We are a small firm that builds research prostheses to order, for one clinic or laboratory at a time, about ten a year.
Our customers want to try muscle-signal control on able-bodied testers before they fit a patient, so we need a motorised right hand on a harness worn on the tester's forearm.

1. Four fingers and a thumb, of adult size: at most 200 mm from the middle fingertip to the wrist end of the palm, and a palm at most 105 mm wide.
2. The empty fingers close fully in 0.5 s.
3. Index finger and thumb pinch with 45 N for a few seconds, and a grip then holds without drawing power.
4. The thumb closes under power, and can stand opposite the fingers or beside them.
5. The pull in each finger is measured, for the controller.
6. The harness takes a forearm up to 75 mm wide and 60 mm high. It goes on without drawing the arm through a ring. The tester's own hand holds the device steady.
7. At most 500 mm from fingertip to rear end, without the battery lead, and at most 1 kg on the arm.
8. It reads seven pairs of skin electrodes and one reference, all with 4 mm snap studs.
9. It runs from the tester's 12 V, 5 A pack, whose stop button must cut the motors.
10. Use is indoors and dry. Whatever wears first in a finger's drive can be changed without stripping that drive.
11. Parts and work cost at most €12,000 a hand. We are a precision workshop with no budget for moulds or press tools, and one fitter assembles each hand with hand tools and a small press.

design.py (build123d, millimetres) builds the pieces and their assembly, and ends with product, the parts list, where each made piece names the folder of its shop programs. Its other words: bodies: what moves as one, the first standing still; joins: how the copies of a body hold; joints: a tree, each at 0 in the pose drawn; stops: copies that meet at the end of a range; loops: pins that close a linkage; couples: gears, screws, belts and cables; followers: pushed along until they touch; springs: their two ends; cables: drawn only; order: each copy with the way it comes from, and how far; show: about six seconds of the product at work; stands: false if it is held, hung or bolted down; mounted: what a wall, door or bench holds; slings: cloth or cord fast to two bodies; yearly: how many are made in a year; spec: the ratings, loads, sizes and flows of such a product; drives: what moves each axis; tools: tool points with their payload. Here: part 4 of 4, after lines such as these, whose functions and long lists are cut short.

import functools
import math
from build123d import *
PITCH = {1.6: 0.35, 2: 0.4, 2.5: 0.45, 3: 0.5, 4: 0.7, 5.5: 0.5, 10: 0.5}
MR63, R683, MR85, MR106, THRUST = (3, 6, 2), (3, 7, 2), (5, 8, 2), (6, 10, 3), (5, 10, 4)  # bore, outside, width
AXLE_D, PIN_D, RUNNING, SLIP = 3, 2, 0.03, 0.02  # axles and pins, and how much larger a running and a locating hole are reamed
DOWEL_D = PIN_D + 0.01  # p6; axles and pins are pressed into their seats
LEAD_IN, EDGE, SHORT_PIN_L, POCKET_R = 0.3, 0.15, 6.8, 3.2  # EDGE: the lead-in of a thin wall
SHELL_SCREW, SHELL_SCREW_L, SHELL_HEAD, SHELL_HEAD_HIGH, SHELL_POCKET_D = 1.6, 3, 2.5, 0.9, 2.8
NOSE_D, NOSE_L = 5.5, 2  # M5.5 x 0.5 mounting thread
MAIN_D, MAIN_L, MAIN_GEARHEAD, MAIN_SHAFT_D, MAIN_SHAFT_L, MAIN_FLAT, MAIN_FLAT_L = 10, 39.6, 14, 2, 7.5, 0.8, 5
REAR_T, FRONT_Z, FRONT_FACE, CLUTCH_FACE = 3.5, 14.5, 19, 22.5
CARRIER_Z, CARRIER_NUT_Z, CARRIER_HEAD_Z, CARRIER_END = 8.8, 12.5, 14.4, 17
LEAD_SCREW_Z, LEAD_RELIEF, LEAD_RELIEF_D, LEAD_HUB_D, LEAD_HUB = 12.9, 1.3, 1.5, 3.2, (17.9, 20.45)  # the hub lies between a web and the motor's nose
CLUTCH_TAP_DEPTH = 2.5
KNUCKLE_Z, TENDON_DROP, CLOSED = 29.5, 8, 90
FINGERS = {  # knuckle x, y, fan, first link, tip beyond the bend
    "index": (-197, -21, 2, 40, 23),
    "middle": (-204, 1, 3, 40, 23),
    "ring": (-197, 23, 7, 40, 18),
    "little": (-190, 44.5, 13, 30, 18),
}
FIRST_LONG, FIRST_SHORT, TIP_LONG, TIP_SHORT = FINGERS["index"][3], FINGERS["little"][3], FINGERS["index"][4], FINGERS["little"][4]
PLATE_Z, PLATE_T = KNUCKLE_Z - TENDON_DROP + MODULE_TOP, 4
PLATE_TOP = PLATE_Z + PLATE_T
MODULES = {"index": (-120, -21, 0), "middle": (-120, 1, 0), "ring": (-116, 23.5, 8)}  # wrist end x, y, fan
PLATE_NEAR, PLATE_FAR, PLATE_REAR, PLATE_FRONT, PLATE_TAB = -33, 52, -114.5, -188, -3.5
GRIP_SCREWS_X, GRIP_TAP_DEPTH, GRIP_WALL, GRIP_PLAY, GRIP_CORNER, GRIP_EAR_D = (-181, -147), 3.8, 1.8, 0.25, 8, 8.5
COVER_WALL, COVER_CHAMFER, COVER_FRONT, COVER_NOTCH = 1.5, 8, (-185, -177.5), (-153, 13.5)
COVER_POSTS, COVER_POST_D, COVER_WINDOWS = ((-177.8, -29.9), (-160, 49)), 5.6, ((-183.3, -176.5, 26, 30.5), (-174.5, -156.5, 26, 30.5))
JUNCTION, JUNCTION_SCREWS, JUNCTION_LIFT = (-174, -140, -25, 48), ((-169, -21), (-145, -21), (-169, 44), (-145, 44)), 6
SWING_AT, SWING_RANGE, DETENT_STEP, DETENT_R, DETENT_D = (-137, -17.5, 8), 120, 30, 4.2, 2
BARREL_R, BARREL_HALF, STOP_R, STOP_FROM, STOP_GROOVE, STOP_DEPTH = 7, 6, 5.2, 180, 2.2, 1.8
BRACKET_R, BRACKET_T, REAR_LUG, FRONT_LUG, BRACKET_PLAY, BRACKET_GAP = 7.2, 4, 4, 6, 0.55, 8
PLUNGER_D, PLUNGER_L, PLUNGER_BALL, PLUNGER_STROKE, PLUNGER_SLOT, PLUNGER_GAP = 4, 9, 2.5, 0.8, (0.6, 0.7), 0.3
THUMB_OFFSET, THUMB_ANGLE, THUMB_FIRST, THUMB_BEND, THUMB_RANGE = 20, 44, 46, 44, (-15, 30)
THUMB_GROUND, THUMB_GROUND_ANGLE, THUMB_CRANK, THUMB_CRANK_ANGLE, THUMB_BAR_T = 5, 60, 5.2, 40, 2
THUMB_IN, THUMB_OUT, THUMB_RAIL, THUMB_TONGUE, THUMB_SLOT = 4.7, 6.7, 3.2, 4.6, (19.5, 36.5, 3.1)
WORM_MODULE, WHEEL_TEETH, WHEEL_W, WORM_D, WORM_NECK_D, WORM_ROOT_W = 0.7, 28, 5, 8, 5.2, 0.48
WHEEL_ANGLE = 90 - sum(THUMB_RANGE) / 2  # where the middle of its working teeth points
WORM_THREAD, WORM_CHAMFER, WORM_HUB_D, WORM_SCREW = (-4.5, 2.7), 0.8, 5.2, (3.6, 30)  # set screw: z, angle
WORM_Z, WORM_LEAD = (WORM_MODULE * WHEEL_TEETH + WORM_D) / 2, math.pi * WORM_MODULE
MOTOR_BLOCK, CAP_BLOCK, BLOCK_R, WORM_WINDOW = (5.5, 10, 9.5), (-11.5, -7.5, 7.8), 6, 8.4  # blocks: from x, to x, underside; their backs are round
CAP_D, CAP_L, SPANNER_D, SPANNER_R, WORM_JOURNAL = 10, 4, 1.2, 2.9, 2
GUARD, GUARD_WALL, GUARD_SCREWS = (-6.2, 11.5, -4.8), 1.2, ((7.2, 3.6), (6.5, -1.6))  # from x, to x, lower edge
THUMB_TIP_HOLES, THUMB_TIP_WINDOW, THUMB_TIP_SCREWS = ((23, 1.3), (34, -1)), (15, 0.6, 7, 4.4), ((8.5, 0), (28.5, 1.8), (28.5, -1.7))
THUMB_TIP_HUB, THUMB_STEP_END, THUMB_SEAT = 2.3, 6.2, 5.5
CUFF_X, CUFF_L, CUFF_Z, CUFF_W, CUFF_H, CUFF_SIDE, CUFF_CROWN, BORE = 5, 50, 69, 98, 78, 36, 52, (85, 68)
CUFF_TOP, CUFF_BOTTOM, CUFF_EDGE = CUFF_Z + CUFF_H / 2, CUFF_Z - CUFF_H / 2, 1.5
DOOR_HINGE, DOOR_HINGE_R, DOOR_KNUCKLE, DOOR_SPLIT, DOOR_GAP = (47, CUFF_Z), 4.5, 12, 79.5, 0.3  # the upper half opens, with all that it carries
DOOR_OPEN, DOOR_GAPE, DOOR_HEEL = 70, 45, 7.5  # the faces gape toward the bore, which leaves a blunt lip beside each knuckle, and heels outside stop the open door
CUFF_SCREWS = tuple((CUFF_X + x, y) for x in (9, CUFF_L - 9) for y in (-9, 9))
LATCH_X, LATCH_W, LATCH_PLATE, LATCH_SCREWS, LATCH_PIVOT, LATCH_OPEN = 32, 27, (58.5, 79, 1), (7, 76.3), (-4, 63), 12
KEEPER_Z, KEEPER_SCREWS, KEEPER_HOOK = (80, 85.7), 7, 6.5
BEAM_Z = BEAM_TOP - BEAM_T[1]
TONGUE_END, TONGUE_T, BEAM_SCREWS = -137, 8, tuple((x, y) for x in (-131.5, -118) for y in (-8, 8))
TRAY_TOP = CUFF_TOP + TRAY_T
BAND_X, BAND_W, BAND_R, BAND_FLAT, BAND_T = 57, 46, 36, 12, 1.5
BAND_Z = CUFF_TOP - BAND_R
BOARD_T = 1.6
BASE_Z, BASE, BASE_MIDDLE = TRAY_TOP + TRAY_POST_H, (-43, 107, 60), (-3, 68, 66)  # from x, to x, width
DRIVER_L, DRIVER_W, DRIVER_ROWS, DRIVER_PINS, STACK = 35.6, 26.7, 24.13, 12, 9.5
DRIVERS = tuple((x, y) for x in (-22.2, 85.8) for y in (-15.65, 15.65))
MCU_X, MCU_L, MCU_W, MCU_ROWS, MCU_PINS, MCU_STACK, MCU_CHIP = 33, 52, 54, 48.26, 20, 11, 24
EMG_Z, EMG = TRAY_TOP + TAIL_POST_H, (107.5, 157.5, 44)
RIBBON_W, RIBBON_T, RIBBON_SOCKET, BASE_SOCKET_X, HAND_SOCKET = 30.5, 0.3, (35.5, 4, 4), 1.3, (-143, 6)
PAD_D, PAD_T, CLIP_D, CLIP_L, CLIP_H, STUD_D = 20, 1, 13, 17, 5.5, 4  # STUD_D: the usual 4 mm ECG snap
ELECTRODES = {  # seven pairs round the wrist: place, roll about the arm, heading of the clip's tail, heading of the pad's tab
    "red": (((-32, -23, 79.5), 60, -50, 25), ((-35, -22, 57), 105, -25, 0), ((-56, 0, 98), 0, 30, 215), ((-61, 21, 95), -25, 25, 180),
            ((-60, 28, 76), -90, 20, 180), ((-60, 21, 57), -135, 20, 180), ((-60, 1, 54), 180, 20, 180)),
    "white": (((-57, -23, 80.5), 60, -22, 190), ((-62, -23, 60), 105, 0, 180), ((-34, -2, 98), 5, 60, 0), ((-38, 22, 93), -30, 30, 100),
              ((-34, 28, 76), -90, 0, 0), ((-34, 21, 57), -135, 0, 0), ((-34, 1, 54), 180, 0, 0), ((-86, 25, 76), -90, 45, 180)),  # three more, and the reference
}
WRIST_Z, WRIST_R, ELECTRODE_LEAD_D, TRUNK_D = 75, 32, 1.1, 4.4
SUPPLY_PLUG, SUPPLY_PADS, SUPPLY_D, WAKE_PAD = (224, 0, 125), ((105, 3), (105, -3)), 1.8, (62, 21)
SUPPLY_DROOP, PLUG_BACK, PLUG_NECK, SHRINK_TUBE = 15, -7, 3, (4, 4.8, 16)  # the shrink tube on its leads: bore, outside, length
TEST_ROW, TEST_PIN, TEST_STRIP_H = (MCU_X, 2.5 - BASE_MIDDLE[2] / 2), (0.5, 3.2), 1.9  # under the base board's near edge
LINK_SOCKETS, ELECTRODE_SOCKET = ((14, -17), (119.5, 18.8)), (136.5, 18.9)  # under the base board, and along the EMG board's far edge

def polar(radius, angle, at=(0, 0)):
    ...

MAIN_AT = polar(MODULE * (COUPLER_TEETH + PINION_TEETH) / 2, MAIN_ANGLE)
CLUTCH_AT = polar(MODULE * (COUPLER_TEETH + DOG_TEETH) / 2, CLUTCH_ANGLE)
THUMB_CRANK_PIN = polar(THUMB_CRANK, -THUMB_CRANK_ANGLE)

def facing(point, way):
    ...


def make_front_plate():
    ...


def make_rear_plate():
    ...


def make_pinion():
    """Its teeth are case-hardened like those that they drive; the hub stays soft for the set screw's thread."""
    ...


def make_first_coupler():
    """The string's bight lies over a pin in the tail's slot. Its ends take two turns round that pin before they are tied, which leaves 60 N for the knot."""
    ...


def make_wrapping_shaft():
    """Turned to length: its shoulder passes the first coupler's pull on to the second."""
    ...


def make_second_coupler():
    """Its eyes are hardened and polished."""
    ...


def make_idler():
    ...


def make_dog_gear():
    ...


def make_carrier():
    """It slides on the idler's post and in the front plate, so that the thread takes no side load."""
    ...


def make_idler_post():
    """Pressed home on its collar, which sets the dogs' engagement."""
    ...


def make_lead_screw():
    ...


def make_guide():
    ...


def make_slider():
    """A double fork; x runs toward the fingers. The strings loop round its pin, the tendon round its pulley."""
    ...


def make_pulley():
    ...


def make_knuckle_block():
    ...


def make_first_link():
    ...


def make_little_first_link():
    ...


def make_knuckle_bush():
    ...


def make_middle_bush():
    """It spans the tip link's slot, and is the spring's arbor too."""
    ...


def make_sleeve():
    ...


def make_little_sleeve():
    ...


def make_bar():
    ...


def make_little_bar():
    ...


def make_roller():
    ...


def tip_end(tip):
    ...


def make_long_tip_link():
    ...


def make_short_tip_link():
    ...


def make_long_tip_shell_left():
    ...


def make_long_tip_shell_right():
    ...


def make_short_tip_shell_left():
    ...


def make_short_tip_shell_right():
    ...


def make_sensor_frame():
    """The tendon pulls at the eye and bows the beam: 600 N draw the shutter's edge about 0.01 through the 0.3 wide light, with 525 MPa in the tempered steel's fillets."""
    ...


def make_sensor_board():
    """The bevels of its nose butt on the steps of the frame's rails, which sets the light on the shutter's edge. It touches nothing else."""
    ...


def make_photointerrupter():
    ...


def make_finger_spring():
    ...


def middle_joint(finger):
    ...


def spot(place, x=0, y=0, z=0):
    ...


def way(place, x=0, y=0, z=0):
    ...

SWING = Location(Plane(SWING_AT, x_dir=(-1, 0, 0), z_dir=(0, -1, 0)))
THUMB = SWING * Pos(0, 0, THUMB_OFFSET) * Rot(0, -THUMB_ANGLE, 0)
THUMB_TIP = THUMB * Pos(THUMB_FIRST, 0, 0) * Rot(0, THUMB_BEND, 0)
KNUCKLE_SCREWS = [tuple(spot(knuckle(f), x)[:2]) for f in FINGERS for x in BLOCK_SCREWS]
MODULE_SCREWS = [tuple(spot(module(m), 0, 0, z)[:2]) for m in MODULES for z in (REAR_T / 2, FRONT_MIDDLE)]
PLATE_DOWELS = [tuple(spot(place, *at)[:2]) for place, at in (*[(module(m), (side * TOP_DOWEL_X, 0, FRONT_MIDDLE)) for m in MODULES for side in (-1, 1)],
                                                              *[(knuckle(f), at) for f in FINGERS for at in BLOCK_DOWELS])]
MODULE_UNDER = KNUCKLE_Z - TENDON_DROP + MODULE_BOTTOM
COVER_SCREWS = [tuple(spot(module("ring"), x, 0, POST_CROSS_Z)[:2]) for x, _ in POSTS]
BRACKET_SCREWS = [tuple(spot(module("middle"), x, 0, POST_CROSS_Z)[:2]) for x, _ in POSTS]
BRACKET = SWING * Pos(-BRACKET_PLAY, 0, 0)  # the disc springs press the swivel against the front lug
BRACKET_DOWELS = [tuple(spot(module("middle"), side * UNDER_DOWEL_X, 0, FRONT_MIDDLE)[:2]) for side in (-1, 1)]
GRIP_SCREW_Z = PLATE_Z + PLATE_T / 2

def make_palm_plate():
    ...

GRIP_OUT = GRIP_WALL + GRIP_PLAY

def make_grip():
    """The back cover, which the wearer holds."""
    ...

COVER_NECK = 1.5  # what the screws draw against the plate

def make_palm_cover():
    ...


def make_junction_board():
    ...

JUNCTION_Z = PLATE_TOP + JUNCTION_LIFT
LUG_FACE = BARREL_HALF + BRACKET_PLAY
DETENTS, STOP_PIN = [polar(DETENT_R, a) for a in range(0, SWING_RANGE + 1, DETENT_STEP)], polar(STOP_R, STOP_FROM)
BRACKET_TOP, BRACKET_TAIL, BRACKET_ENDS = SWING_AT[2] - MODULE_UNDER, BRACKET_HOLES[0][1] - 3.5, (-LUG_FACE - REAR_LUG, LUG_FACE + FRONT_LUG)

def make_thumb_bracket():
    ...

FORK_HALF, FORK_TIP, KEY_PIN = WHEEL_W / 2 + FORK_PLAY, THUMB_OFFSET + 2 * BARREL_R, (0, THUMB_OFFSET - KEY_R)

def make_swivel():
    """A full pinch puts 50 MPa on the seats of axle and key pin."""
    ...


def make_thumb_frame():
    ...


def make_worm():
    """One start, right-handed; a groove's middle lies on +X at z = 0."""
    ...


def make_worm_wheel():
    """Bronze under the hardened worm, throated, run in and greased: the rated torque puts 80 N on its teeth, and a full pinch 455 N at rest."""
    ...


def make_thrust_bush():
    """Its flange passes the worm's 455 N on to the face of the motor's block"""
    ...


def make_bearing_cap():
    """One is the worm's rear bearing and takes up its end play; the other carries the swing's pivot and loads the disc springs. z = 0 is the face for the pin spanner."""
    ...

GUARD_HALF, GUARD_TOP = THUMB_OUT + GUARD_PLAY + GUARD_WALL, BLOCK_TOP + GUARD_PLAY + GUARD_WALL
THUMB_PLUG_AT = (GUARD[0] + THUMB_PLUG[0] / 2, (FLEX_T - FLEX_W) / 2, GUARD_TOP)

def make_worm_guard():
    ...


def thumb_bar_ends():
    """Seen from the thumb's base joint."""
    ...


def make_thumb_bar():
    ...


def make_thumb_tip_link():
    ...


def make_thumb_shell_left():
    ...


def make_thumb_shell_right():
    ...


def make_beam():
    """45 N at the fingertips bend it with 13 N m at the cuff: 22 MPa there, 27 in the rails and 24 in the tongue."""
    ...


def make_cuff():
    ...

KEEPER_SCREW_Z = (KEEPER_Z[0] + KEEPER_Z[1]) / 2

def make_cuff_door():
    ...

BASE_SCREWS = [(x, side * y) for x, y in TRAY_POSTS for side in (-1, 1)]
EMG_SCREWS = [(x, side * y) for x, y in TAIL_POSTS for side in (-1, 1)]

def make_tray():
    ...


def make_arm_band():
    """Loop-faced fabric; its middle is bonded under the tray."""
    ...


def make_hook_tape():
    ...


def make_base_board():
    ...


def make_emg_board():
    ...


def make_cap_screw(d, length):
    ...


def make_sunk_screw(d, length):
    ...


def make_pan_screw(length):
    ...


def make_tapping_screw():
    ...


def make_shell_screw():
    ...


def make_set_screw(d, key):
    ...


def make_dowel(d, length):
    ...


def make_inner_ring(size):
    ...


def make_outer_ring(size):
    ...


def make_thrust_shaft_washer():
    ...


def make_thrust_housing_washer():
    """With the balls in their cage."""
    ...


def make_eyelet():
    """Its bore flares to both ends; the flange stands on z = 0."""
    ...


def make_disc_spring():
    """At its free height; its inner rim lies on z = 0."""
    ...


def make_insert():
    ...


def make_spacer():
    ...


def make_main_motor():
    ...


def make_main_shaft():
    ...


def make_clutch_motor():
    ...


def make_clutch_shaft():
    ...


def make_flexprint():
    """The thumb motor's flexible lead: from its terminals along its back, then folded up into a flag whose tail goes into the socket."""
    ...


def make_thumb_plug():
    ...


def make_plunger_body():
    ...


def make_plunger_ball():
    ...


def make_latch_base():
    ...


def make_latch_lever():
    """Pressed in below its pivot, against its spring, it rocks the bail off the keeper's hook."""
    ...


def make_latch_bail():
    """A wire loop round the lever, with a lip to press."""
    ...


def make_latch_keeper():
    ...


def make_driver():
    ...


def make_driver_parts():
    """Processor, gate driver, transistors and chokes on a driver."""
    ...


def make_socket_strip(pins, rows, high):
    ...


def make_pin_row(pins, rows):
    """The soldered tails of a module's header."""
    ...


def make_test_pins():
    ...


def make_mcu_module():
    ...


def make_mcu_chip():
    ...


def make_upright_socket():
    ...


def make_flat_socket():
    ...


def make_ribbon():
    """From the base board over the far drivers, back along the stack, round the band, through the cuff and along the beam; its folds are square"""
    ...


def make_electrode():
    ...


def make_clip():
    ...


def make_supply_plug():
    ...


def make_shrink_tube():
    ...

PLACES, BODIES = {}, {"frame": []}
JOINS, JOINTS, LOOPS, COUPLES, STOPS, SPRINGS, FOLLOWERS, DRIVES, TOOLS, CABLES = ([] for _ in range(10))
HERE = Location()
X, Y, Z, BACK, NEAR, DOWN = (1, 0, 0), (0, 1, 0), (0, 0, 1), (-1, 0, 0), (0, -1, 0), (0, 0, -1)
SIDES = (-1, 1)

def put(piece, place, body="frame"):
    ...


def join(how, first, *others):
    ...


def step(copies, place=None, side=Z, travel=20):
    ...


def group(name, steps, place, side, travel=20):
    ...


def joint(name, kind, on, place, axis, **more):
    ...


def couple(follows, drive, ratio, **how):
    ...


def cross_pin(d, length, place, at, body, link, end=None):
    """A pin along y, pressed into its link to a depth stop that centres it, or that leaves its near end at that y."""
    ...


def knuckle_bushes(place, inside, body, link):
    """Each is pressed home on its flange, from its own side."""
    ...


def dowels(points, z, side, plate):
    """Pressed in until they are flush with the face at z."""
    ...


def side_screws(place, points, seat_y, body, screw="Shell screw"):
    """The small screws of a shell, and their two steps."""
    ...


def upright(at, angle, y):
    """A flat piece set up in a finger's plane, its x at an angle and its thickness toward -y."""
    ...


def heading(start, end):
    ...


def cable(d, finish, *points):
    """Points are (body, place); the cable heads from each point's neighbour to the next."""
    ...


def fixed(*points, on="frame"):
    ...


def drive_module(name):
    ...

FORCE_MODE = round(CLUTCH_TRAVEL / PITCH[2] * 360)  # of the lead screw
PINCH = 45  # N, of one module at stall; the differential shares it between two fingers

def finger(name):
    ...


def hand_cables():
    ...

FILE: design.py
def thumb():
    swing, base, outer, coupling, rotor, detent = "thumb swing", "thumb base", "thumb end joint", "thumb bar", "thumb worm", "detent ball"
    worm_axis = THUMB * Location(Plane((0, 0, WORM_Z), x_dir=DOWN, z_dir=X))
    worm_place, plunger_place = worm_axis * Rot(0, 0, (WHEEL_ANGLE - 90) * WHEEL_TEETH % 360), SWING * facing((BARREL_HALF + PLUNGER_GAP, *DETENTS[0]), BACK)
    (ground_at, crank_at), flat = thumb_bar_ends(), worm_place * Rot(0, 0, WORM_SCREW[1])

    bracket, swivel, frame = put("Thumb bracket", BRACKET), put("Swivel", SWING, swing), put("Thumb frame", THUMB, base)
    pivot, stop = put(f"Pin {AXLE_D} x 22", BRACKET * facing((BRACKET_ENDS[1], 0, 0), BACK)), put(f"Pin {PIN_D} x 8", SWING * facing((BARREL_HALF - STOP_DEPTH + 0.2, *STOP_PIN), X))
    adjuster = put("Bearing cap", BRACKET * facing((-LUG_FACE - CAP_L, 0, 0), X))
    plunger = put("Plunger body", plunger_place), put("Plunger ball", plunger_place, detent)
    discs = [put("Disc spring", SWING * facing((-LUG_FACE, 0, 0), side)) for side in (X, BACK)]
    wheel, worm = put("Worm wheel", THUMB * upright((0, 0), WHEEL_ANGLE, 0), swing), put("Worm", worm_place, rotor)
    motor = put("Main motor", worm_axis * Pos(0, 0, MOTOR_BLOCK[1]), base), put("Main motor shaft", flat * Pos(0, 0, MOTOR_BLOCK[1]), rotor)
    set_screw = put("Set screw M1.6", flat * facing((MAIN_FLAT + 2, 0, WORM_SCREW[0]), X), rotor)
    cap, guard, flex = put("Bearing cap", worm_axis * Pos(0, 0, CAP_BLOCK[0]), base), put("Worm guard", THUMB, base), put("Flexprint", THUMB, base)
    plug = put("Thumb plug", THUMB * Pos(*THUMB_PLUG_AT), base)
    tie, end = put("Thumb bar", THUMB * upright(ground_at, heading(ground_at, crank_at), THUMB_BAR_T - THUMB_TONGUE), coupling), put("Thumb tip link", THUMB_TIP, outer)
    shells = [put(f"Thumb shell {hand}", THUMB_TIP, outer) for hand in ("right", "left")]
    axle, key = cross_pin(AXLE_D, 13, THUMB, (0, 0), swing, swivel), cross_pin(AXLE_D, 9, SWING, KEY_PIN, swing, swivel)
    ground, middle = cross_pin(PIN_D, SHORT_PIN_L, THUMB, ground_at, swing, wheel, -THUMB_TONGUE), cross_pin(AXLE_D, 13, THUMB_TIP, (0, 0), base, frame)
    crank = cross_pin(PIN_D, 8, THUMB_TIP, THUMB_CRANK_PIN, outer, end, -THUMB_TONGUE)
    front = put("Thrust bush", worm_axis * Pos(0, 0, MOTOR_BLOCK[0]), base)
    join("press", bracket, pivot, stop)
    join("press", front, frame)
    join("glue", guard, plug)
    join("solder", flex, motor[0])
    join("clamp", flex, plug)

    joint(swing, "hinge", "frame", SWING, BACK, range=[0, SWING_RANGE], holds_by=[discs[0], swivel])  # 0.6 N m of friction, 12 N at the pad; the plunger marks the steps
    joint(detent, "slide", "frame", plunger_place, DOWN, range=[0, PLUNGER_STROKE])
    joint(base, "hinge", swing, THUMB, Y, range=list(THUMB_RANGE))
    joint(outer, "hinge", base, THUMB_TIP, Y)
    joint(coupling, "hinge", swing, THUMB * Pos(ground_at[0], 0, ground_at[1]), Y)
    joint(rotor, "hinge", base, worm_axis, Z)
    LOOPS.append({"between": [coupling, outer], "at": spot(THUMB, crank_at[0], 0, crank_at[1]), "axis": way(THUMB, *Y)})
    couple(rotor, base, WHEEL_TEETH, between=[worm, wheel])
    STOPS.extend({"joint": swing, "at": at, "between": [swivel, stop]} for at in (0, SWING_RANGE))
    STOPS.extend({"joint": base, "at": at, "between": [frame, swivel]} for at in THUMB_RANGE)
    FOLLOWERS.append({"joint": detent, "between": [plunger[1], swivel], "toward": -1})
    DRIVES.append({"joint": base, "by": list(motor), "rated": 0.8, "peak": 1.5, "speed": 120})  # the worm passes 40%, and holds a pinch by locking itself

    return [
        step(swivel), *group("thumb wheel", [step(wheel), step(ground, THUMB, NEAR), step(tie, THUMB, NEAR)], SWING, Z), step(key, SWING, Y),
        *group("thumb drive", [step(frame), *knuckle_bushes(THUMB, THUMB_IN, base, frame), step(front, THUMB, BACK), step(motor, THUMB, X), step(worm, THUMB, BACK),
                               step(cap, THUMB, BACK), step(set_screw, flat, X, 8)], THUMB, Z, 30), step(axle, THUMB, Y),
        step(end, THUMB, X), step(middle, THUMB, Y), step(crank, THUMB, Y), *[step(shell, THUMB_TIP, (0, side, 0)) for shell, side in zip(shells, SIDES)],
        *side_screws(THUMB_TIP, THUMB_TIP_SCREWS, THUMB_SEAT, outer), step(guard, THUMB, Z, 30), *side_screws(THUMB, GUARD_SCREWS, GUARD_HALF, base, "Sunk screw M1.6 x 3"),
        step(flex, THUMB, Z), step(plug, THUMB, BACK), *group("thumb foot", [step(bracket), dowels(BRACKET_DOWELS, MODULE_UNDER - BRACKET_T, DOWN, bracket)], SWING, DOWN),
        step(pivot, SWING, X, 25), *[step(disc, SWING, BACK) for disc in discs], step(adjuster, SWING, BACK), step(stop, SWING, X), step(plunger, SWING, X),
    ]


def screws(piece, points, z, side=Z, body="frame"):
    return step([put(piece, facing((x, y, z), side), body) for x, y in points], HERE, side, 15)


def hand():
    plate = put("Palm plate", HERE)
    steps = [step(plate), dowels(PLATE_DOWELS, PLATE_TOP, Z, plate)]
    digits = {name: finger(name) for name in FINGERS}
    for name in MODULES:
        steps += group(f"{name} module", drive_module(name), HERE, DOWN, 30)
    for name in FINGERS:
        steps += group(f"{name} finger", digits[name], HERE, DOWN, 30)
    couple("little knuckle", "ring knuckle", 1, cable=True)  # the differential lets one go on when the other is stopped
    board, socket_body = put("Junction board", Pos(0, 0, JUNCTION_Z)), put("Flat ribbon socket", Pos(*HAND_SOCKET, JUNCTION_Z + BOARD_T))
    join("solder", socket_body, board)
    return [
        *steps, screws("Sunk screw M2 x 8", MODULE_SCREWS, PLATE_TOP), screws("Sunk screw M2.5 x 8", KNUCKLE_SCREWS, PLATE_TOP),
        step(put("Palm cover", HERE), HERE, DOWN, 30), screws("Screw M2 x 5", COVER_POSTS, PLATE_Z - COVER_NECK, DOWN), screws("Screw M2 x 5", COVER_SCREWS, MODULE_UNDER - COVER_WALL, DOWN),
        *group("thumb", thumb(), HERE, DOWN, 30), screws("Screw M2 x 8", BRACKET_SCREWS, MODULE_UNDER - BRACKET_T, DOWN),
        screws("Spacer", JUNCTION_SCREWS, PLATE_TOP), *group("junction", [step(board), step(socket_body, HERE, Z)], HERE, Z), screws("Pan screw M2 x 12", JUNCTION_SCREWS, JUNCTION_Z + BOARD_T),
    ]


DOOR = "cuff door"


def plug_in(name, chips, place, rows, high, base):
    """A bought module with its chips and header pins, and the two sockets under it."""
    board, top = put(name, place * Pos(0, 0, high), DOOR), place * Pos(0, 0, high + BOARD_T)
    unit = [board, put(chips, top, DOOR), *[put(f"{name} pins", top * Pos(0, side * rows / 2), DOOR) for side in SIDES]]
    strips = [put(f"{name} socket", place * Pos(0, side * rows / 2), DOOR) for side in SIDES]
    join("solder", base, *strips)
    join("press", board, *strips)  # plugged into sprung contacts
    return step(strips, place, Z), step(unit, place, Z)


def driver_place(x, y, under):
    """The pins count along the driver's x; its power row lies on its +y side, which faces the board's middle."""
    return Pos(x, y, BASE_Z + BOARD_T * (not under)) * Rot(180 * under, 0, 180 * ((y > 0) != under))


def control_unit():
    base, top = put("Base board", Pos(0, 0, BASE_Z), DOOR), Pos(0, 0, BASE_Z + BOARD_T)
    socket_body = put("Upright ribbon socket", top * Pos(BASE_SOCKET_X, 0), DOOR)
    pins = put("Test pins", Pos(*TEST_ROW, BASE_Z), DOOR)
    join("solder", base, socket_body, pins)
    steps = [step(base), step(socket_body, HERE, Z), step(pins, HERE, DOWN)]
    for x, y in DRIVERS:
        for under in (False, True):
            steps += plug_in("Driver", "Driver chips", driver_place(x, y, under), DRIVER_ROWS, STACK, base)
    return [*steps, *plug_in("Processor module", "Processor", top * Pos(MCU_X, 0), MCU_ROWS, MCU_STACK, base)]


def harness():
    cuff, door, latch = put("Cuff", HERE), put("Cuff door", HERE, DOOR), Pos(LATCH_X, -CUFF_W / 2, 0)
    pin = put(f"Pin {AXLE_D} x {CUFF_L}", facing((CUFF_X, *DOOR_HINGE), X))
    below, above = screws("Insert", CUFF_SCREWS, CUFF_BOTTOM, DOWN), screws("Insert", CUFF_SCREWS, CUFF_TOP, Z, DOOR)
    unit = put("Latch base", latch), put("Latch lever", latch, "latch"), put("Latch bail", latch, "latch")
    keeper = put("Latch keeper", latch, DOOR)
    latch_screws = [step([put("Tapping screw", latch * facing((side * x, -LATCH_PLATE[2], z), NEAR), body) for side in SIDES], HERE, NEAR, 12)
                    for x, z, body in ((KEEPER_SCREWS, KEEPER_SCREW_Z, DOOR), (*LATCH_SCREWS, "frame"))]
    join("glue", cuff, pin)
    for half, inserts in ((cuff, below), (door, above)):
        join("press", half, *inserts["put"])  # knurled and set by heat
    joint(DOOR, "hinge", "frame", Pos(CUFF_X + CUFF_L / 2, *DOOR_HINGE), BACK, range=[0, DOOR_OPEN], after={"latch": LATCH_OPEN}, holds_by=[unit[2], keeper])
    joint("latch", "hinge", "frame", latch * Pos(0, *LATCH_PIVOT), X, range=[0, LATCH_OPEN], holds_by=[unit[1], unit[0]])
    STOPS.extend({"joint": DOOR, "at": at, "between": [door, cuff]} for at in (0, DOOR_OPEN))
    return [
        step(cuff), below, step(door, HERE, Z, 30), above, step(pin, HERE, BACK, 55), step(keeper, HERE, NEAR), latch_screws[0], step(unit, HERE, NEAR), latch_screws[1],
        step(put("Tray", HERE, DOOR), HERE, Z), screws("Sunk screw M3 x 8", CUFF_SCREWS, TRAY_TOP, Z, DOOR),
        *group("control unit", control_unit(), HERE, Z, 30), screws("Tapping screw", BASE_SCREWS, BASE_Z + BOARD_T, Z, DOOR),
        step(put("EMG board", Pos(0, 0, EMG_Z), DOOR), HERE, Z), screws("Tapping screw", EMG_SCREWS, EMG_Z + BOARD_T, Z, DOOR),
    ]


def arm_band():
    place = Pos(BAND_X, 0, BAND_Z)
    band, hooks = put("Arm band", place, DOOR), put("Hook tape", place, DOOR)
    join("sew", band, hooks)
    join("glue", band, "Tray-1")
    return group("band", [step(band), step(hooks, HERE, X, 50)], HERE, X, 110)


def side_entry(at, shift=0):
    """From under the EMG board, round its far edge and into a socket."""
    x, edge, z = at[0] + shift, EMG[2] / 2, EMG_Z + BOARD_T + 1.6
    return (x, edge + 1, z - 10), (x, edge + 9, z - 6.5), (x, edge + 6, z - 0.5), (x, edge, z)


def electrodes():
    """Each is stuck on the wrist with its clip; the leads go round the wrist and join one trunk along the tray, on which they hang when the cuff is open."""
    steps, trunk_z = [], TRAY_TOP + TRUNK_D / 2 + 0.1
    sites = sorted(((site, colour) for colour, sites in ELECTRODES.items() for site in sites), reverse=True)
    for k, ((at, roll, tail, tab), colour) in enumerate(sites):
        skin = Pos(*at) * Rot(roll, 0, 0)
        pad, clip = put("Electrode", skin * Rot(0, 0, tab), DOOR), put(f"{colour.title()} clip", skin * Rot(0, 0, tail), DOOR)
        join("press", clip, pad)  # a snap stud
        steps += group(f"electrode {k + 1}", [step(pad), step(clip, skin, Z)], HERE, BACK, 30)
        out = [spot(skin * Rot(0, 0, tail), CLIP_L + run, 0, PAD_T + 2 + rise) for run, rise in ((-3, 0), (0, 0.5), (4, 4))]
        round_wrist = [(-17 + k / 2, *polar(WRIST_R, a, (0, WRIST_Z))) for a in range(225, 420, 45) if a > 135 + (roll - 45) % 360]
        cable(ELECTRODE_LEAD_D, "light grey plastic", *fixed(*out, *round_wrist, (-13, 1.5, trunk_z - 2.5), (-7, 0, trunk_z), on=DOOR))
    cable(TRUNK_D, "light grey plastic", *fixed((-7, 0, trunk_z), (EMG[0], 0, trunk_z), (ELECTRODE_SOCKET[0] - 10, 4, trunk_z), *side_entry(ELECTRODE_SOCKET), on=DOOR))
    return steps


SUPPLY = Pos(*SUPPLY_PLUG) * Rot(0, SUPPLY_DROOP, 0)


def supply():
    plug, tube = put("Supply plug", SUPPLY, DOOR), put("Shrink tube", SUPPLY * facing((PLUG_BACK, 0, 0), BACK), DOOR)
    join("glue", tube, plug)
    return group("supply", [step(plug), step(tube, SUPPLY, BACK)], HERE, X)


def unit_cables():
    top, (link, emg) = BASE_Z + BOARD_T, LINK_SOCKETS
    through_tube = lambda y, z: [spot(SUPPLY, PLUG_BACK - back, y, z) for back in (SHRINK_TUBE[2] + 4, SHRINK_TUBE[2], PLUG_NECK)]
    for finish, pad in zip(("red plastic", "#e8781e plastic"), SUPPLY_PADS):
        cable(SUPPLY_D, finish, *fixed((*pad, top), (pad[0] + 1.5, pad[1], 138), (146, pad[1] / 2, 145), *through_tube(math.copysign(SUPPLY_D / 2, pad[1]), -0.3), on=DOOR))
    cable(1, "red plastic", *fixed((*WAKE_PAD, top), (WAKE_PAD[0] + 5, WAKE_PAD[1] + 2, 141), (83, 30, 147), (162, 20, 150), (188, 4, 136), *through_tube(0, 1.2), on=DOOR))
    for finish, shift in (("red plastic", 0), ("#e6c229 plastic", 1.5)):
        cable(1.3, finish, *fixed((link[0] + shift, link[1], BASE_Z), (link[0] + 2 + shift, -26, 120 + shift), (24, -33, 117 + shift), (40, -30, 119 + shift), (56, -8, 121 + shift), (70, 0, 120 + shift),
                                  (104, 0, 120 + shift), (emg[0] - 2 + shift, 8, 119), *side_entry(emg, shift), on=DOOR))


ORDER = [*hand(), step(put("Beam", HERE), HERE, Z), screws("Sunk screw M3 x 12", BEAM_SCREWS, PLATE_TOP + TONGUE_T),
         *group("harness", harness(), HERE, Z, 30), screws("Sunk screw M3 x 14", CUFF_SCREWS, BEAM_Z, DOWN),
         {"put": [put("Ribbon", HERE)], "in_place": "threaded"}, step(put("Grip", HERE), HERE, Z),
         *[step([put("Pan screw M2 x 5", facing((x, y + side * GRIP_OUT, GRIP_SCREW_Z), (0, side, 0))) for x in GRIP_SCREWS_X], HERE, (0, side, 0), 12) for y, side in zip((PLATE_NEAR, PLATE_FAR), SIDES)],
         *arm_band(), *electrodes(), *supply()]
hand_cables()
unit_cables()
join("clamp", "Ribbon-1", "Upright ribbon socket-1", "Flat ribbon socket-1")


def copies(piece, shape):
    return [place * shape for place in PLACES[piece]]


if __name__ == "__main__":
    assembly = Compound(children=[
        *copies("Palm plate", make_palm_plate()),  # Palm plate
        *copies("Front plate", make_front_plate()),  # Front plate
        *copies("Rear plate", make_rear_plate()),  # Rear plate
        *copies("Knuckle block", make_knuckle_block()),  # Knuckle block
        *copies("First link", make_first_link()),  # First link
        *copies("Little first link", make_little_first_link()),  # Little first link
        *copies("Long tip link", make_long_tip_link()),  # Long tip link
        *copies("Short tip link", make_short_tip_link()),  # Short tip link
        *copies("Sensor frame", make_sensor_frame()),  # Sensor frame
        *copies("Thumb bracket", make_thumb_bracket()),  # Thumb bracket
        *copies("Swivel", make_swivel()),  # Swivel
        *copies("Thumb frame", make_thumb_frame()),  # Thumb frame
        *copies("Thumb tip link", make_thumb_tip_link()),  # Thumb tip link
        *copies("Pulley", make_pulley()),  # Pulley
        *copies("First coupler", make_first_coupler()),  # First coupler
        *copies("Second coupler", make_second_coupler()),  # Second coupler
        *copies("Idler", make_idler()),  # Idler
        *copies("Dog gear", make_dog_gear()),  # Dog gear
        *copies("Idler post", make_idler_post()),  # Idler post
        *copies("Roller", make_roller()),  # Roller
        *copies("Bearing cap", make_bearing_cap()),  # Bearing cap
        *copies("Pinion", make_pinion()),  # Pinion
        *copies("Slider", make_slider()),  # Slider
        *copies("Worm", make_worm()),  # Worm
        *copies("Lead screw", make_lead_screw()),  # Lead screw
        *copies("Carrier", make_carrier()),  # Carrier
        *copies("Worm wheel", make_worm_wheel()),  # Worm wheel
        *copies("Thrust bush", make_thrust_bush()),  # Thrust bush
        *copies("Knuckle bush", make_knuckle_bush()),  # Knuckle bush
        *copies("Middle bush", make_middle_bush()),  # Middle bush
        *copies("Wrapping shaft", make_wrapping_shaft()),  # Wrapping shaft
        *copies("Bar", make_bar()),  # Bar
        *copies("Little bar", make_little_bar()),  # Little bar
        *copies("Thumb bar", make_thumb_bar()),  # Thumb bar
        *copies("Finger spring", make_finger_spring()),  # Finger spring
        *copies("Guide", make_guide()),  # Guide
        *copies("Sleeve", make_sleeve()),  # Sleeve
        *copies("Little sleeve", make_little_sleeve()),  # Little sleeve
        *copies("Long tip shell left", make_long_tip_shell_left()),  # Long tip shell left
        *copies("Long tip shell right", make_long_tip_shell_right()),  # Long tip shell right
        *copies("Short tip shell left", make_short_tip_shell_left()),  # Short tip shell left
        *copies("Short tip shell right", make_short_tip_shell_right()),  # Short tip shell right
        *copies("Thumb shell left", make_thumb_shell_left()),  # Thumb shell left
        *copies("Thumb shell right", make_thumb_shell_right()),  # Thumb shell right
        *copies("Grip", make_grip()),  # Grip
        *copies("Palm cover", make_palm_cover()),  # Palm cover
        *copies("Beam", make_beam()),  # Beam
        *copies("Cuff", make_cuff()),  # Cuff
        *copies("Cuff door", make_cuff_door()),  # Cuff door
        *copies("Tray", make_tray()),  # Tray
        *copies("Worm guard", make_worm_guard()),  # Worm guard
        *copies("Arm band", make_arm_band()),  # Arm band
        *copies("Base board", make_base_board()),  # Base board
        *copies("Junction board", make_junction_board()),  # Junction board
        *copies("Sensor board", make_sensor_board()),  # Sensor board
        *copies("EMG board", make_emg_board()),  # EMG board
        *copies("Screw M1.6 x 5", make_cap_screw(1.6, 5)),  # Screw M1.6 x 5
        *copies("Screw M2 x 5", make_cap_screw(2, 5)),  # Screw M2 x 5
        *copies("Screw M2 x 8", make_cap_screw(2, 8)),  # Screw M2 x 8
        *copies("Sunk screw M1.6 x 3", make_sunk_screw(1.6, 3)),  # Sunk screw M1.6 x 3
        *copies("Sunk screw M2 x 8", make_sunk_screw(2, 8)),  # Sunk screw M2 x 8
        *copies("Sunk screw M2.5 x 8", make_sunk_screw(2.5, 8)),  # Sunk screw M2.5 x 8
        *copies("Sunk screw M3 x 8", make_sunk_screw(3, 8)),  # Sunk screw M3 x 8
        *copies("Sunk screw M3 x 12", make_sunk_screw(3, 12)),  # Sunk screw M3 x 12
        *copies("Sunk screw M3 x 14", make_sunk_screw(3, 14)),  # Sunk screw M3 x 14
        *copies("Pan screw M2 x 5", make_pan_screw(5)),  # Pan screw M2 x 5
        *copies("Pan screw M2 x 12", make_pan_screw(12)),  # Pan screw M2 x 12
        *copies("Set screw M2", make_set_screw(2, 0.9)),  # Set screw M2
        *copies("Set screw M1.6", make_set_screw(1.6, 0.7)),  # Set screw M1.6
        *copies("Tapping screw", make_tapping_screw()),  # Tapping screw
        *copies("Insert", make_insert()),  # Insert
        *copies("Shell screw", make_shell_screw()),  # Shell screw
        *copies("Pin 2 x 4", make_dowel(DOWEL_D, 4)),  # Pin 2 x 4
        *copies("Pin 2 x 6", make_dowel(DOWEL_D, 6)),  # Pin 2 x 6
        *copies("Pin 2 x 8", make_dowel(DOWEL_D, 8)),  # Pin 2 x 8
        *copies("Pin 2 x 10", make_dowel(DOWEL_D, 10)),  # Pin 2 x 10
        *copies("Pin 3 x 12", make_dowel(AXLE_D, 12)),  # Pin 3 x 12
        *copies("Pin 3 x 9", make_dowel(AXLE_D, 9)),  # Pin 3 x 9
        *copies("Pin 3 x 13", make_dowel(AXLE_D, 13)),  # Pin 3 x 13
        *copies("Pin 3 x 22", make_dowel(AXLE_D, 22)),  # Pin 3 x 22
        *copies("Eyelet", make_eyelet()),  # Eyelet
        *copies("Disc spring", make_disc_spring()),  # Disc spring
        *copies("Pin 3 x 50", make_dowel(AXLE_D, CUFF_L)),  # Pin 3 x 50
        *copies("Pin 2 x 6.8", make_dowel(DOWEL_D, SHORT_PIN_L)),  # Pin 2 x 6.8
        *copies("Spacer", make_spacer()),  # Spacer
        *copies("MR63 inner ring", make_inner_ring(MR63)),  # MR63 inner ring
        *copies("MR63 outer ring", make_outer_ring(MR63)),  # MR63 outer ring
        *copies("683 inner ring", make_inner_ring(R683)),  # 683 inner ring
        *copies("683 outer ring", make_outer_ring(R683)),  # 683 outer ring
        *copies("MR106 inner ring", make_inner_ring(MR106)),  # MR106 inner ring
        *copies("MR106 outer ring", make_outer_ring(MR106)),  # MR106 outer ring
        *copies("MR85 inner ring", make_inner_ring(MR85)),  # MR85 inner ring
        *copies("MR85 outer ring", make_outer_ring(MR85)),  # MR85 outer ring
        *copies("Thrust shaft washer", make_thrust_shaft_washer()),  # Thrust shaft washer
        *copies("Thrust housing washer", make_thrust_housing_washer()),  # Thrust housing washer
        *copies("Main motor", make_main_motor()),  # Main motor
        *copies("Main motor shaft", make_main_shaft()),  # Main motor shaft
        *copies("Flexprint", make_flexprint()),  # Flexprint
        *copies("Clutch motor", make_clutch_motor()),  # Clutch motor
        *copies("Clutch motor shaft", make_clutch_shaft()),  # Clutch motor shaft
        *copies("Thumb plug", make_thumb_plug()),  # Thumb plug
        *copies("Plunger body", make_plunger_body()),  # Plunger body
        *copies("Plunger ball", make_plunger_ball()),  # Plunger ball
        *copies("Photointerrupter", make_photointerrupter()),  # Photointerrupter
        *copies("Latch base", make_latch_base()),  # Latch base
        *copies("Latch lever", make_latch_lever()),  # Latch lever
        *copies("Latch bail", make_latch_bail()),  # Latch bail
        *copies("Latch keeper", make_latch_keeper()),  # Latch keeper
        *copies("Driver", make_driver()),  # Driver
        *copies("Driver chips", make_driver_parts()),  # Driver chips
        *copies("Driver pins", make_pin_row(DRIVER_PINS, 1)),  # Driver pins
        *copies("Driver socket", make_socket_strip(DRIVER_PINS, 1, STACK)),  # Driver socket
        *copies("Processor module", make_mcu_module()),  # Processor module
        *copies("Processor", make_mcu_chip()),  # Processor
        *copies("Processor module pins", make_pin_row(MCU_PINS, 2)),  # Processor module pins
        *copies("Processor module socket", make_socket_strip(MCU_PINS, 2, MCU_STACK)),  # Processor module socket
        *copies("Upright ribbon socket", make_upright_socket()),  # Upright ribbon socket
        *copies("Flat ribbon socket", make_flat_socket()),  # Flat ribbon socket
        *copies("Ribbon", make_ribbon()),  # Ribbon
        *copies("Hook tape", make_hook_tape()),  # Hook tape
        *copies("Electrode", make_electrode()),  # Electrode
        *copies("Red clip", make_clip()),  # Red clip
        *copies("White clip", make_clip()),  # White clip
        *copies("Supply plug", make_supply_plug()),  # Supply plug
        *copies("Shrink tube", make_shrink_tube()),  # Shrink tube
        *copies("Test pins", make_test_pins()),  # Test pins
    ])

ALLOY, BRASS, BRONZE, STAINLESS, SHEET, BALL_STEEL = "aluminium 7075-T6", "brass C360", "phosphor bronze", "stainless steel 303", "stainless steel 304", "bearing steel 100Cr6"
STEEL, CASE_STEEL = "alloy steel 42CrMo4", "case-hardening steel 16MnCr5"  # the first as quenched and tempered bar
WHITE, BLACK = "white plastic", "black plastic"

MAIN_MOTOR = "brushless motor 10 mm, 12 V 8 W, with Hall sensors and 64:1 gearhead"
CLUTCH_MOTOR = "brushless motor 8 mm, 12 V 2 W, with Hall sensors and 36:1 gearhead"
PLUNGER, LATCH = "ball plunger M4 x 9, slot, steel, 4 to 9 N", "sprung rocker latch, 27 wide"
THRUST_BEARING = "thrust ball bearing F5-10M, 5 x 10 x 4, 830 N static"
DRIVER, PROCESSOR = "plug-in brushless servo driver, 10 to 24 V, 2 A, 6 A peak", "dual-core 200 MHz controller module, 5 V 2 W"


def thread(male, d, start, end):
    return {"male": male, "d": d, "pitch": PITCH[d], "from": [round(v, 3) for v in start], "to": [round(v, 3) for v in end]}


def made(folder, material, finish, **more):
    return {"folder": folder, "material": material, "finish": finish, **more}


def bought(name, material, finish, grams, **more):
    return {"bought": name, "material": material, "finish": finish, "grams": grams, **more}


NOSE = thread(True, NOSE_D, (0, 0, 0), (0, 0, -NOSE_L))
GRASP = {"index knuckle": 37, "middle knuckle": 40, "ring knuckle": 74, "thumb base": 0}

product = {
    "name": "MSC myoelectric prosthetic hand on its bypass harness",
    "yearly": 10,
    "pieces": {
        "Palm plate": made("palm_plate", ALLOY, "aluminium"),
        "Front plate": made("front_plate", ALLOY, "aluminium", threads=[thread(False, NOSE_D, (*at, top), (*at, top - deep))
                                                                        for at, top, deep in ((MAIN_AT, FRONT_FACE, FRONT_FACE - FRONT_Z), (CLUTCH_AT, CLUTCH_FACE, CLUTCH_TAP_DEPTH))]),
        "Rear plate": made("rear_plate", ALLOY, "aluminium"),
        "Knuckle block": made("knuckle_block", ALLOY, "aluminium"),
        "First link": made("first_link", ALLOY, "aluminium"),
        "Little first link": made("little_first_link", ALLOY, "aluminium"),
        "Long tip link": made("long_tip_link", ALLOY, "aluminium"),
        "Short tip link": made("short_tip_link", ALLOY, "aluminium"),
        "Sensor frame": made("sensor_frame", STEEL, "blackened steel"),
        "Thumb bracket": made("thumb_bracket", ALLOY, "aluminium", threads=[thread(False, CAP_D, (BRACKET_ENDS[0], 0, 0), (-LUG_FACE, 0, 0))]),
        "Swivel": made("swivel", ALLOY, "aluminium"),
        "Thumb frame": made("thumb_frame", ALLOY, "aluminium", threads=[thread(False, CAP_D, (CAP_BLOCK[0], 0, WORM_Z), (CAP_BLOCK[1], 0, WORM_Z))]),
        "Thumb tip link": made("thumb_tip_link", ALLOY, "aluminium"),
        "Pulley": made("pulley", ALLOY, "blue anodised aluminium"),
        "First coupler": made("first_coupler", CASE_STEEL, "brass"),
        "Second coupler": made("second_coupler", CASE_STEEL, "brass"),
        "Idler": made("idler", CASE_STEEL, "brass"),
        "Dog gear": made("dog_gear", CASE_STEEL, "brass"),
        "Idler post": made("idler_post", STEEL, "blackened steel"),
        "Wrapping shaft": made("wrapping_shaft", STEEL, "steel"),
        "Roller": made("roller", BRASS, "brass"),
        "Bearing cap": made("bearing_cap", BRONZE, "bronze", threads=[thread(True, CAP_D, (0, 0, CAP_L), (0, 0, 0))]),
        "Pinion": made("pinion", CASE_STEEL, "steel"),
        "Slider": made("slider", STAINLESS, "stainless steel"),
        "Worm": made("worm", CASE_STEEL, "steel"),
        "Lead screw": made("lead_screw", STEEL, "blackened steel", threads=[thread(True, 2, (0, 0, LEAD_SCREW_Z), (0, 0, LEAD_HUB[0] - LEAD_RELIEF))]),
        "Carrier": made("carrier", BRONZE, "bronze", threads=[thread(False, 2, (0, 0, CARRIER_END), (0, 0, CARRIER_NUT_Z))]),
        "Worm wheel": made("worm_wheel", BRONZE, "bronze"),
        "Thrust bush": made("thrust_bush", BRONZE, "bronze"),
        "Knuckle bush": made("knuckle_bush", BRONZE, "bronze"),
        "Middle bush": made("middle_bush", BRONZE, "bronze"),
        "Bar": made("bar", BRONZE, "nickel"),
        "Little bar": made("little_bar", BRONZE, "nickel"),
        "Thumb bar": made("thumb_bar", BRONZE, "nickel"),
        "Finger spring": made("finger_spring", "spring steel", "steel", flexible=True),
        "Guide": made("guide", "PETG", "clear"),
        "Sleeve": made("sleeve", "resin", WHITE),
        "Little sleeve": made("little_sleeve", "resin", WHITE),
        "Long tip shell left": made("long_tip_shell_left", "resin", WHITE),
        "Long tip shell right": made("long_tip_shell_right", "resin", WHITE),
        "Short tip shell left": made("short_tip_shell_left", "resin", WHITE),
        "Short tip shell right": made("short_tip_shell_right", "resin", WHITE),
        "Thumb shell left": made("thumb_shell_left", "resin", WHITE),
        "Thumb shell right": made("thumb_shell_right", "resin", WHITE),
        "Grip": made("grip", "PA12", WHITE),
        "Palm cover": made("palm_cover", "PA12", WHITE),
        "Beam": made("beam", "PA12", WHITE),
        "Cuff": made("cuff", "PA12", WHITE),
        "Cuff door": made("cuff_door", "PA12", WHITE),
        "Tray": made("tray", "PA12", WHITE),
        "Worm guard": made("worm_guard", "PA12", "dark grey plastic"),
        "Arm band": made("arm_band", "fabric", "black fabric"),
        "Base board": made("base_board", "FR4", "green plastic"),
        "Junction board": made("junction_board", "FR4", "green plastic"),
        "Sensor board": made("sensor_board", "FR4", "green plastic"),
        "EMG board": made("emg_board", "FR4", "black plastic"),
        "Screw M1.6 x 5": {"bought": "ISO4762 M1.6x5"},
        "Screw M2 x 5": {"bought": "ISO4762 M2x5"},
        "Screw M2 x 8": {"bought": "ISO4762 M2x8"},
        "Sunk screw M1.6 x 3": bought("countersunk socket screw M1.6 x 3, head 3, stainless", SHEET, "stainless steel", 0.055, threads=[thread(True, SHELL_SCREW, (0, 0, -0.7), (0, 0, -SHELL_SCREW_L))]),
        "Sunk screw M2 x 8": {"bought": "ISO10642 M2x8"},
        "Sunk screw M2.5 x 8": {"bought": "ISO10642 M2.5x8"},
        "Sunk screw M3 x 8": {"bought": "ISO10642 M3x8"},
        "Sunk screw M3 x 12": {"bought": "ISO10642 M3x12"},
        "Sunk screw M3 x 14": {"bought": "ISO10642 M3x14"},
        "Pan screw M2 x 5": {"bought": "ISO7045 M2x5"},
        "Pan screw M2 x 12": {"bought": "ISO7045 M2x12"},
        "Set screw M2": {"bought": "ISO4026 M2x2"},
        "Set screw M1.6": {"bought": "ISO4026 M1.6x2"},
        "Tapping screw": {"bought": "TAPPING 2.2x6.5"},
        "Insert": {"bought": "INSERT M3x4"},
        "Shell screw": bought("spectacle screw M1.6 x 3, head 2.5, slotted, stainless", SHEET, "stainless steel", 0.068, threads=[thread(True, SHELL_SCREW, (0, 0, 0), (0, 0, -SHELL_SCREW_L))]),
        "Pin 2 x 4": bought("hardened dowel pin 2 p6 x 4, steel", BALL_STEEL, "steel", 0.1),
        "Pin 2 x 6": bought("hardened dowel pin 2 p6 x 6, steel", BALL_STEEL, "steel", 0.15),
        "Pin 2 x 8": bought("hardened dowel pin 2 p6 x 8, steel", BALL_STEEL, "steel", 0.2),
        "Pin 2 x 10": bought("hardened dowel pin 2 p6 x 10, steel", BALL_STEEL, "steel", 0.25),
        "Pin 3 x 12": bought("hardened dowel pin 3 m6 x 12, steel, ISO 8734", BALL_STEEL, "steel", 0.66),
        "Pin 3 x 9": bought("hardened dowel pin 3 m6 x 9, steel", BALL_STEEL, "steel", 0.5),
        "Pin 3 x 13": bought("hardened dowel pin 3 m6 x 13, steel", BALL_STEEL, "steel", 0.72),
        "Pin 3 x 22": bought("hardened dowel pin 3 m6 x 22, steel, ISO 8734", BALL_STEEL, "steel", 1.22),
        "Eyelet": bought("ceramic thread eyelet, flanged, 4 x 4.6, bore 1.5", "alumina ceramic", WHITE, 0.17),
        "Disc spring": bought("disc spring 8 x 3.2 x 0.5, 357 N", "spring steel", "blackened steel", 0.17, flexible=True),
        "Pin 3 x 50": {"bought": "ISO2338 3x50"},
        "Pin 2 x 6.8": bought("hardened dowel pin 2 p6 x 6.8, steel", BALL_STEEL, "steel", 0.17),
        "Spacer": bought("round spacer M2 x 6, nylon", "PA6", WHITE, 0.06),
        "MR63 inner ring": bought("ball bearing MR63, 3 x 6 x 2", BALL_STEEL, "steel", 0.07),
        "MR63 outer ring": bought("ball bearing MR63, 3 x 6 x 2", BALL_STEEL, "steel", 0.13),
        "683 inner ring": bought("ball bearing 683, open, 3 x 7 x 2, MC4 clearance, 130 N static", BALL_STEEL, "steel", 0.11),
        "683 outer ring": bought("ball bearing 683, open, 3 x 7 x 2, MC4 clearance, 130 N static", BALL_STEEL, "steel", 0.21),
        "MR106 inner ring": bought("ball bearing MR106ZZ, 6 x 10 x 3, MC4 clearance, 218 N static", BALL_STEEL, "steel", 0.28),
        "MR106 outer ring": bought("ball bearing MR106ZZ, 6 x 10 x 3, MC4 clearance, 218 N static", BALL_STEEL, "steel", 0.42),
        "MR85 inner ring": bought("ball bearing MR85, 5 x 8 x 2, MC4 clearance", BALL_STEEL, "steel", 0.1),
        "MR85 outer ring": bought("ball bearing MR85, 5 x 8 x 2, MC4 clearance", BALL_STEEL, "steel", 0.15),
        "Thrust shaft washer": bought(THRUST_BEARING, BALL_STEEL, "steel", 0.45),
        "Thrust housing washer": bought(THRUST_BEARING, BALL_STEEL, "steel", 0.75),
        "Main motor": bought(MAIN_MOTOR, SHEET, "stainless steel", 20, threads=[NOSE]),
        "Main motor shaft": bought(MAIN_MOTOR, SHEET, "stainless steel", 0.3),
        "Flexprint": bought("polyimide flexprint lead, 11 ways, 0.5 mm, for a 10 mm motor", "PET", "#c8761e plastic", 0.17, flexible=True),
        "Clutch motor": bought(CLUTCH_MOTOR, SHEET, "stainless steel", 8.5, threads=[NOSE]),
        "Clutch motor shaft": bought(CLUTCH_MOTOR, SHEET, "stainless steel", 0.1),
        "Thumb plug": bought("flexprint socket on a lead, 11 ways, 0.5 mm, 0.5 A a way, with clamp", "PA6", "#c9b27a plastic", 0.2),
        "Plunger body": bought(PLUNGER, "free-cutting steel 11SMnPb30", "blackened steel", 0.67, threads=[thread(True, PLUNGER_D, (0, 0, -PLUNGER_L), (0, 0, 0))]),
        "Plunger ball": bought(PLUNGER, BALL_STEEL, "steel", 0.06),
        "Photointerrupter": bought("miniature photointerrupter, 1.2 mm gap, 5 V 5 mA", "PA6", BLACK, 0.01),
        "Latch base": bought(LATCH, SHEET, "blackened steel", 5),
        "Latch lever": bought(LATCH, SHEET, "blackened steel", 8),
        "Latch bail": bought(LATCH, SHEET, "stainless steel", 3),
        "Latch keeper": bought("catch plate for a 27 mm latch", SHEET, "blackened steel", 1.5),
        "Driver": bought(DRIVER, "FR4", "#1c4f34 plastic", 5),
        "Driver chips": bought(DRIVER, "PA6", BLACK, 1.4),
        "Driver pins": bought(DRIVER, "brass C260", "tin", 0.15),
        "Driver socket": bought("socket strip 1 x 12, 2.54 mm, 3 A", "PBT-GF30", BLACK, 0.9),
        "Processor module": bought(PROCESSOR, "FR4", "#c9a23c plastic", 14),
        "Processor": bought(PROCESSOR, "PA6", BLACK, 2),
        "Processor module pins": bought(PROCESSOR, "brass C260", "brass", 0.5),
        "Processor module socket": bought("socket strip 2 x 20, 2.54 mm, 3 A", "PBT-GF30", BLACK, 3),
        "Upright ribbon socket": bought("flat cable socket, 60 ways, 0.5 mm, upright, with clamp", "PA6", WHITE, 0.8),
        "Flat ribbon socket": bought("flat cable socket, 60 ways, 0.5 mm, side entry, with clamp", "PA6", WHITE, 0.6),
        "Ribbon": bought("flat flexible cable, 60 ways, 0.5 mm, 520 long", "PET", WHITE, 8, flexible=True),
        "Hook tape": bought("sew-on hook tape, 16 wide", "fabric", "black fabric", 0.3),
        "Electrode": bought("Ag/AgCl skin electrode, 20 mm, 4 mm stud", "PET", WHITE, 0.6),
        "Red clip": bought("electrode lead with 4 mm snap clip, red", "PVC", "#d8262c plastic", 1.2),
        "White clip": bought("electrode lead with 4 mm snap clip, white", "PVC", WHITE, 1.2),
        "Supply plug": bought("keyed supply plug, 4 ways, 2.5 mm, 12 V 6 A", "PA6", WHITE, 0.8),
        "Shrink tube": bought("adhesive-lined shrink tube, 4 as shrunk, 16 long", "PVC", "grey plastic", 0.12),
        "Test pins": bought("turned pin strip 1 x 20, 2.54 mm", "PBT-GF30", "tin", 0.5),
    },
    "bodies": BODIES,
    "joins": JOINS,  # every thread in metal takes thread locker
    "joints": JOINTS,
    "loops": LOOPS,
    "couples": COUPLES,
    "stops": STOPS,
    "springs": SPRINGS,
    "slings": [["Ribbon-1", "frame", DOOR]],
    "followers": FOLLOWERS,
    "drives": DRIVES,
    "tools": TOOLS,
    # Rails: 12 V, 4 A at most, from the wearer's pack through the supply plug (red and orange wire) and a 5 A fuse.
    #   Motors' 12 V: through a P-channel transistor, which conducts while the slide switch and the pack's stop button (thin red wire) are closed.
    #   5 V, 1 A: converter on the base board, for the processor and the EMG board, and through a 0.2 A resettable fuse for the hand's Hall and tension sensors.
    #   3.3 V, 0.6 A: one regulator on the base board, for its bus, and one on the EMG board.
    # Three finger motors and the thumb's (0.65 A, limited to the 1 A of plugs and ribbon), three clutch motors (0.2 A, 0.5 A peak): a plug-in driver each, 2 A and 6 A peak; the eighth is spare.
    #   Two phases of each pass a resettable fuse that suits the ribbon's ways (0.75 A, and 0.25 A for a clutch).
    #   Their phases and Hall signals run through the ribbon to the junction board, and from its 8-way plugs through a white lead each (the thumb's ends in the socket of its motor's flexprint); dividers bring the Hall signals to the processor's 3.3 V.
    #   At power-up the clutches find their zero at low current on their stop in speed mode, and the thumb on its outer stop. Strings can't push, so a finger is never homed by opening:
    #   its motor winds at low current first one way and then the other, each time until the finger meets its closed stop. The middle of the two Hall counts is zero wrap, the open finger.
    #   Zero twist is found likewise in force mode, with the finger wound to just short of that stop. A hand that holds something starts from the counts that it stored when it locked.
    # Four tension sensors: three wires through each finger to a 3-way plug on the junction board, the ribbon, a divider and the processor's analogue input.
    # Seven pairs of electrodes and a driven reference: snap leads, the grey trunk and a 15-way plug to the EMG board's differential inputs; a CAN link (red and yellow) to the processor.
    # There are no brakes and no fan: the thumb's worm locks itself, and in mid-shift the dog gear locks idler and frame together.
    "cables": CABLES,
    "order": ORDER,
    "show": [
        {"move": {"thumb swing": 90, "thumb base": -15}, "seconds": 1},
        {"move": GRASP, "seconds": 1},
        {"move": {f"{name} clutch": FORCE_MODE for name in MODULES}, "seconds": 0.3},
        {"move": {f"{name} clutch": 0 for name in MODULES}, "seconds": 0.3},
        {"move": {"index knuckle": 0, "middle knuckle": 0, "ring knuckle": 0, "thumb base": -15}, "seconds": 0.8},
        {"move": {"thumb swing": 0}, "seconds": 0.7},
        {"move": {"index knuckle": CLOSED, "middle knuckle": CLOSED, "ring knuckle": CLOSED, "thumb base": -8}, "seconds": 1},
        {"move": {"index knuckle": 0, "middle knuckle": 0, "ring knuckle": 0, "thumb base": 0}, "seconds": 1},
    ],
    "stands": False,
    "mounted": ["Cuff-1"],  # on the wearer's arm
    "spec": {
        "grams": 800,
        "volts": 12,
        "loads": [{"on": copy, "newtons": PINCH, "way": way(place, *Z), "at": spot(place, x, 0, z)}
                  for copy, place, (x, z) in (("Long tip link-1", middle_joint("index"), tip_end(TIP_LONG)), ("Thumb tip link-1", THUMB_TIP, THUMB_TIP_HOLES[1]))],
    },
}
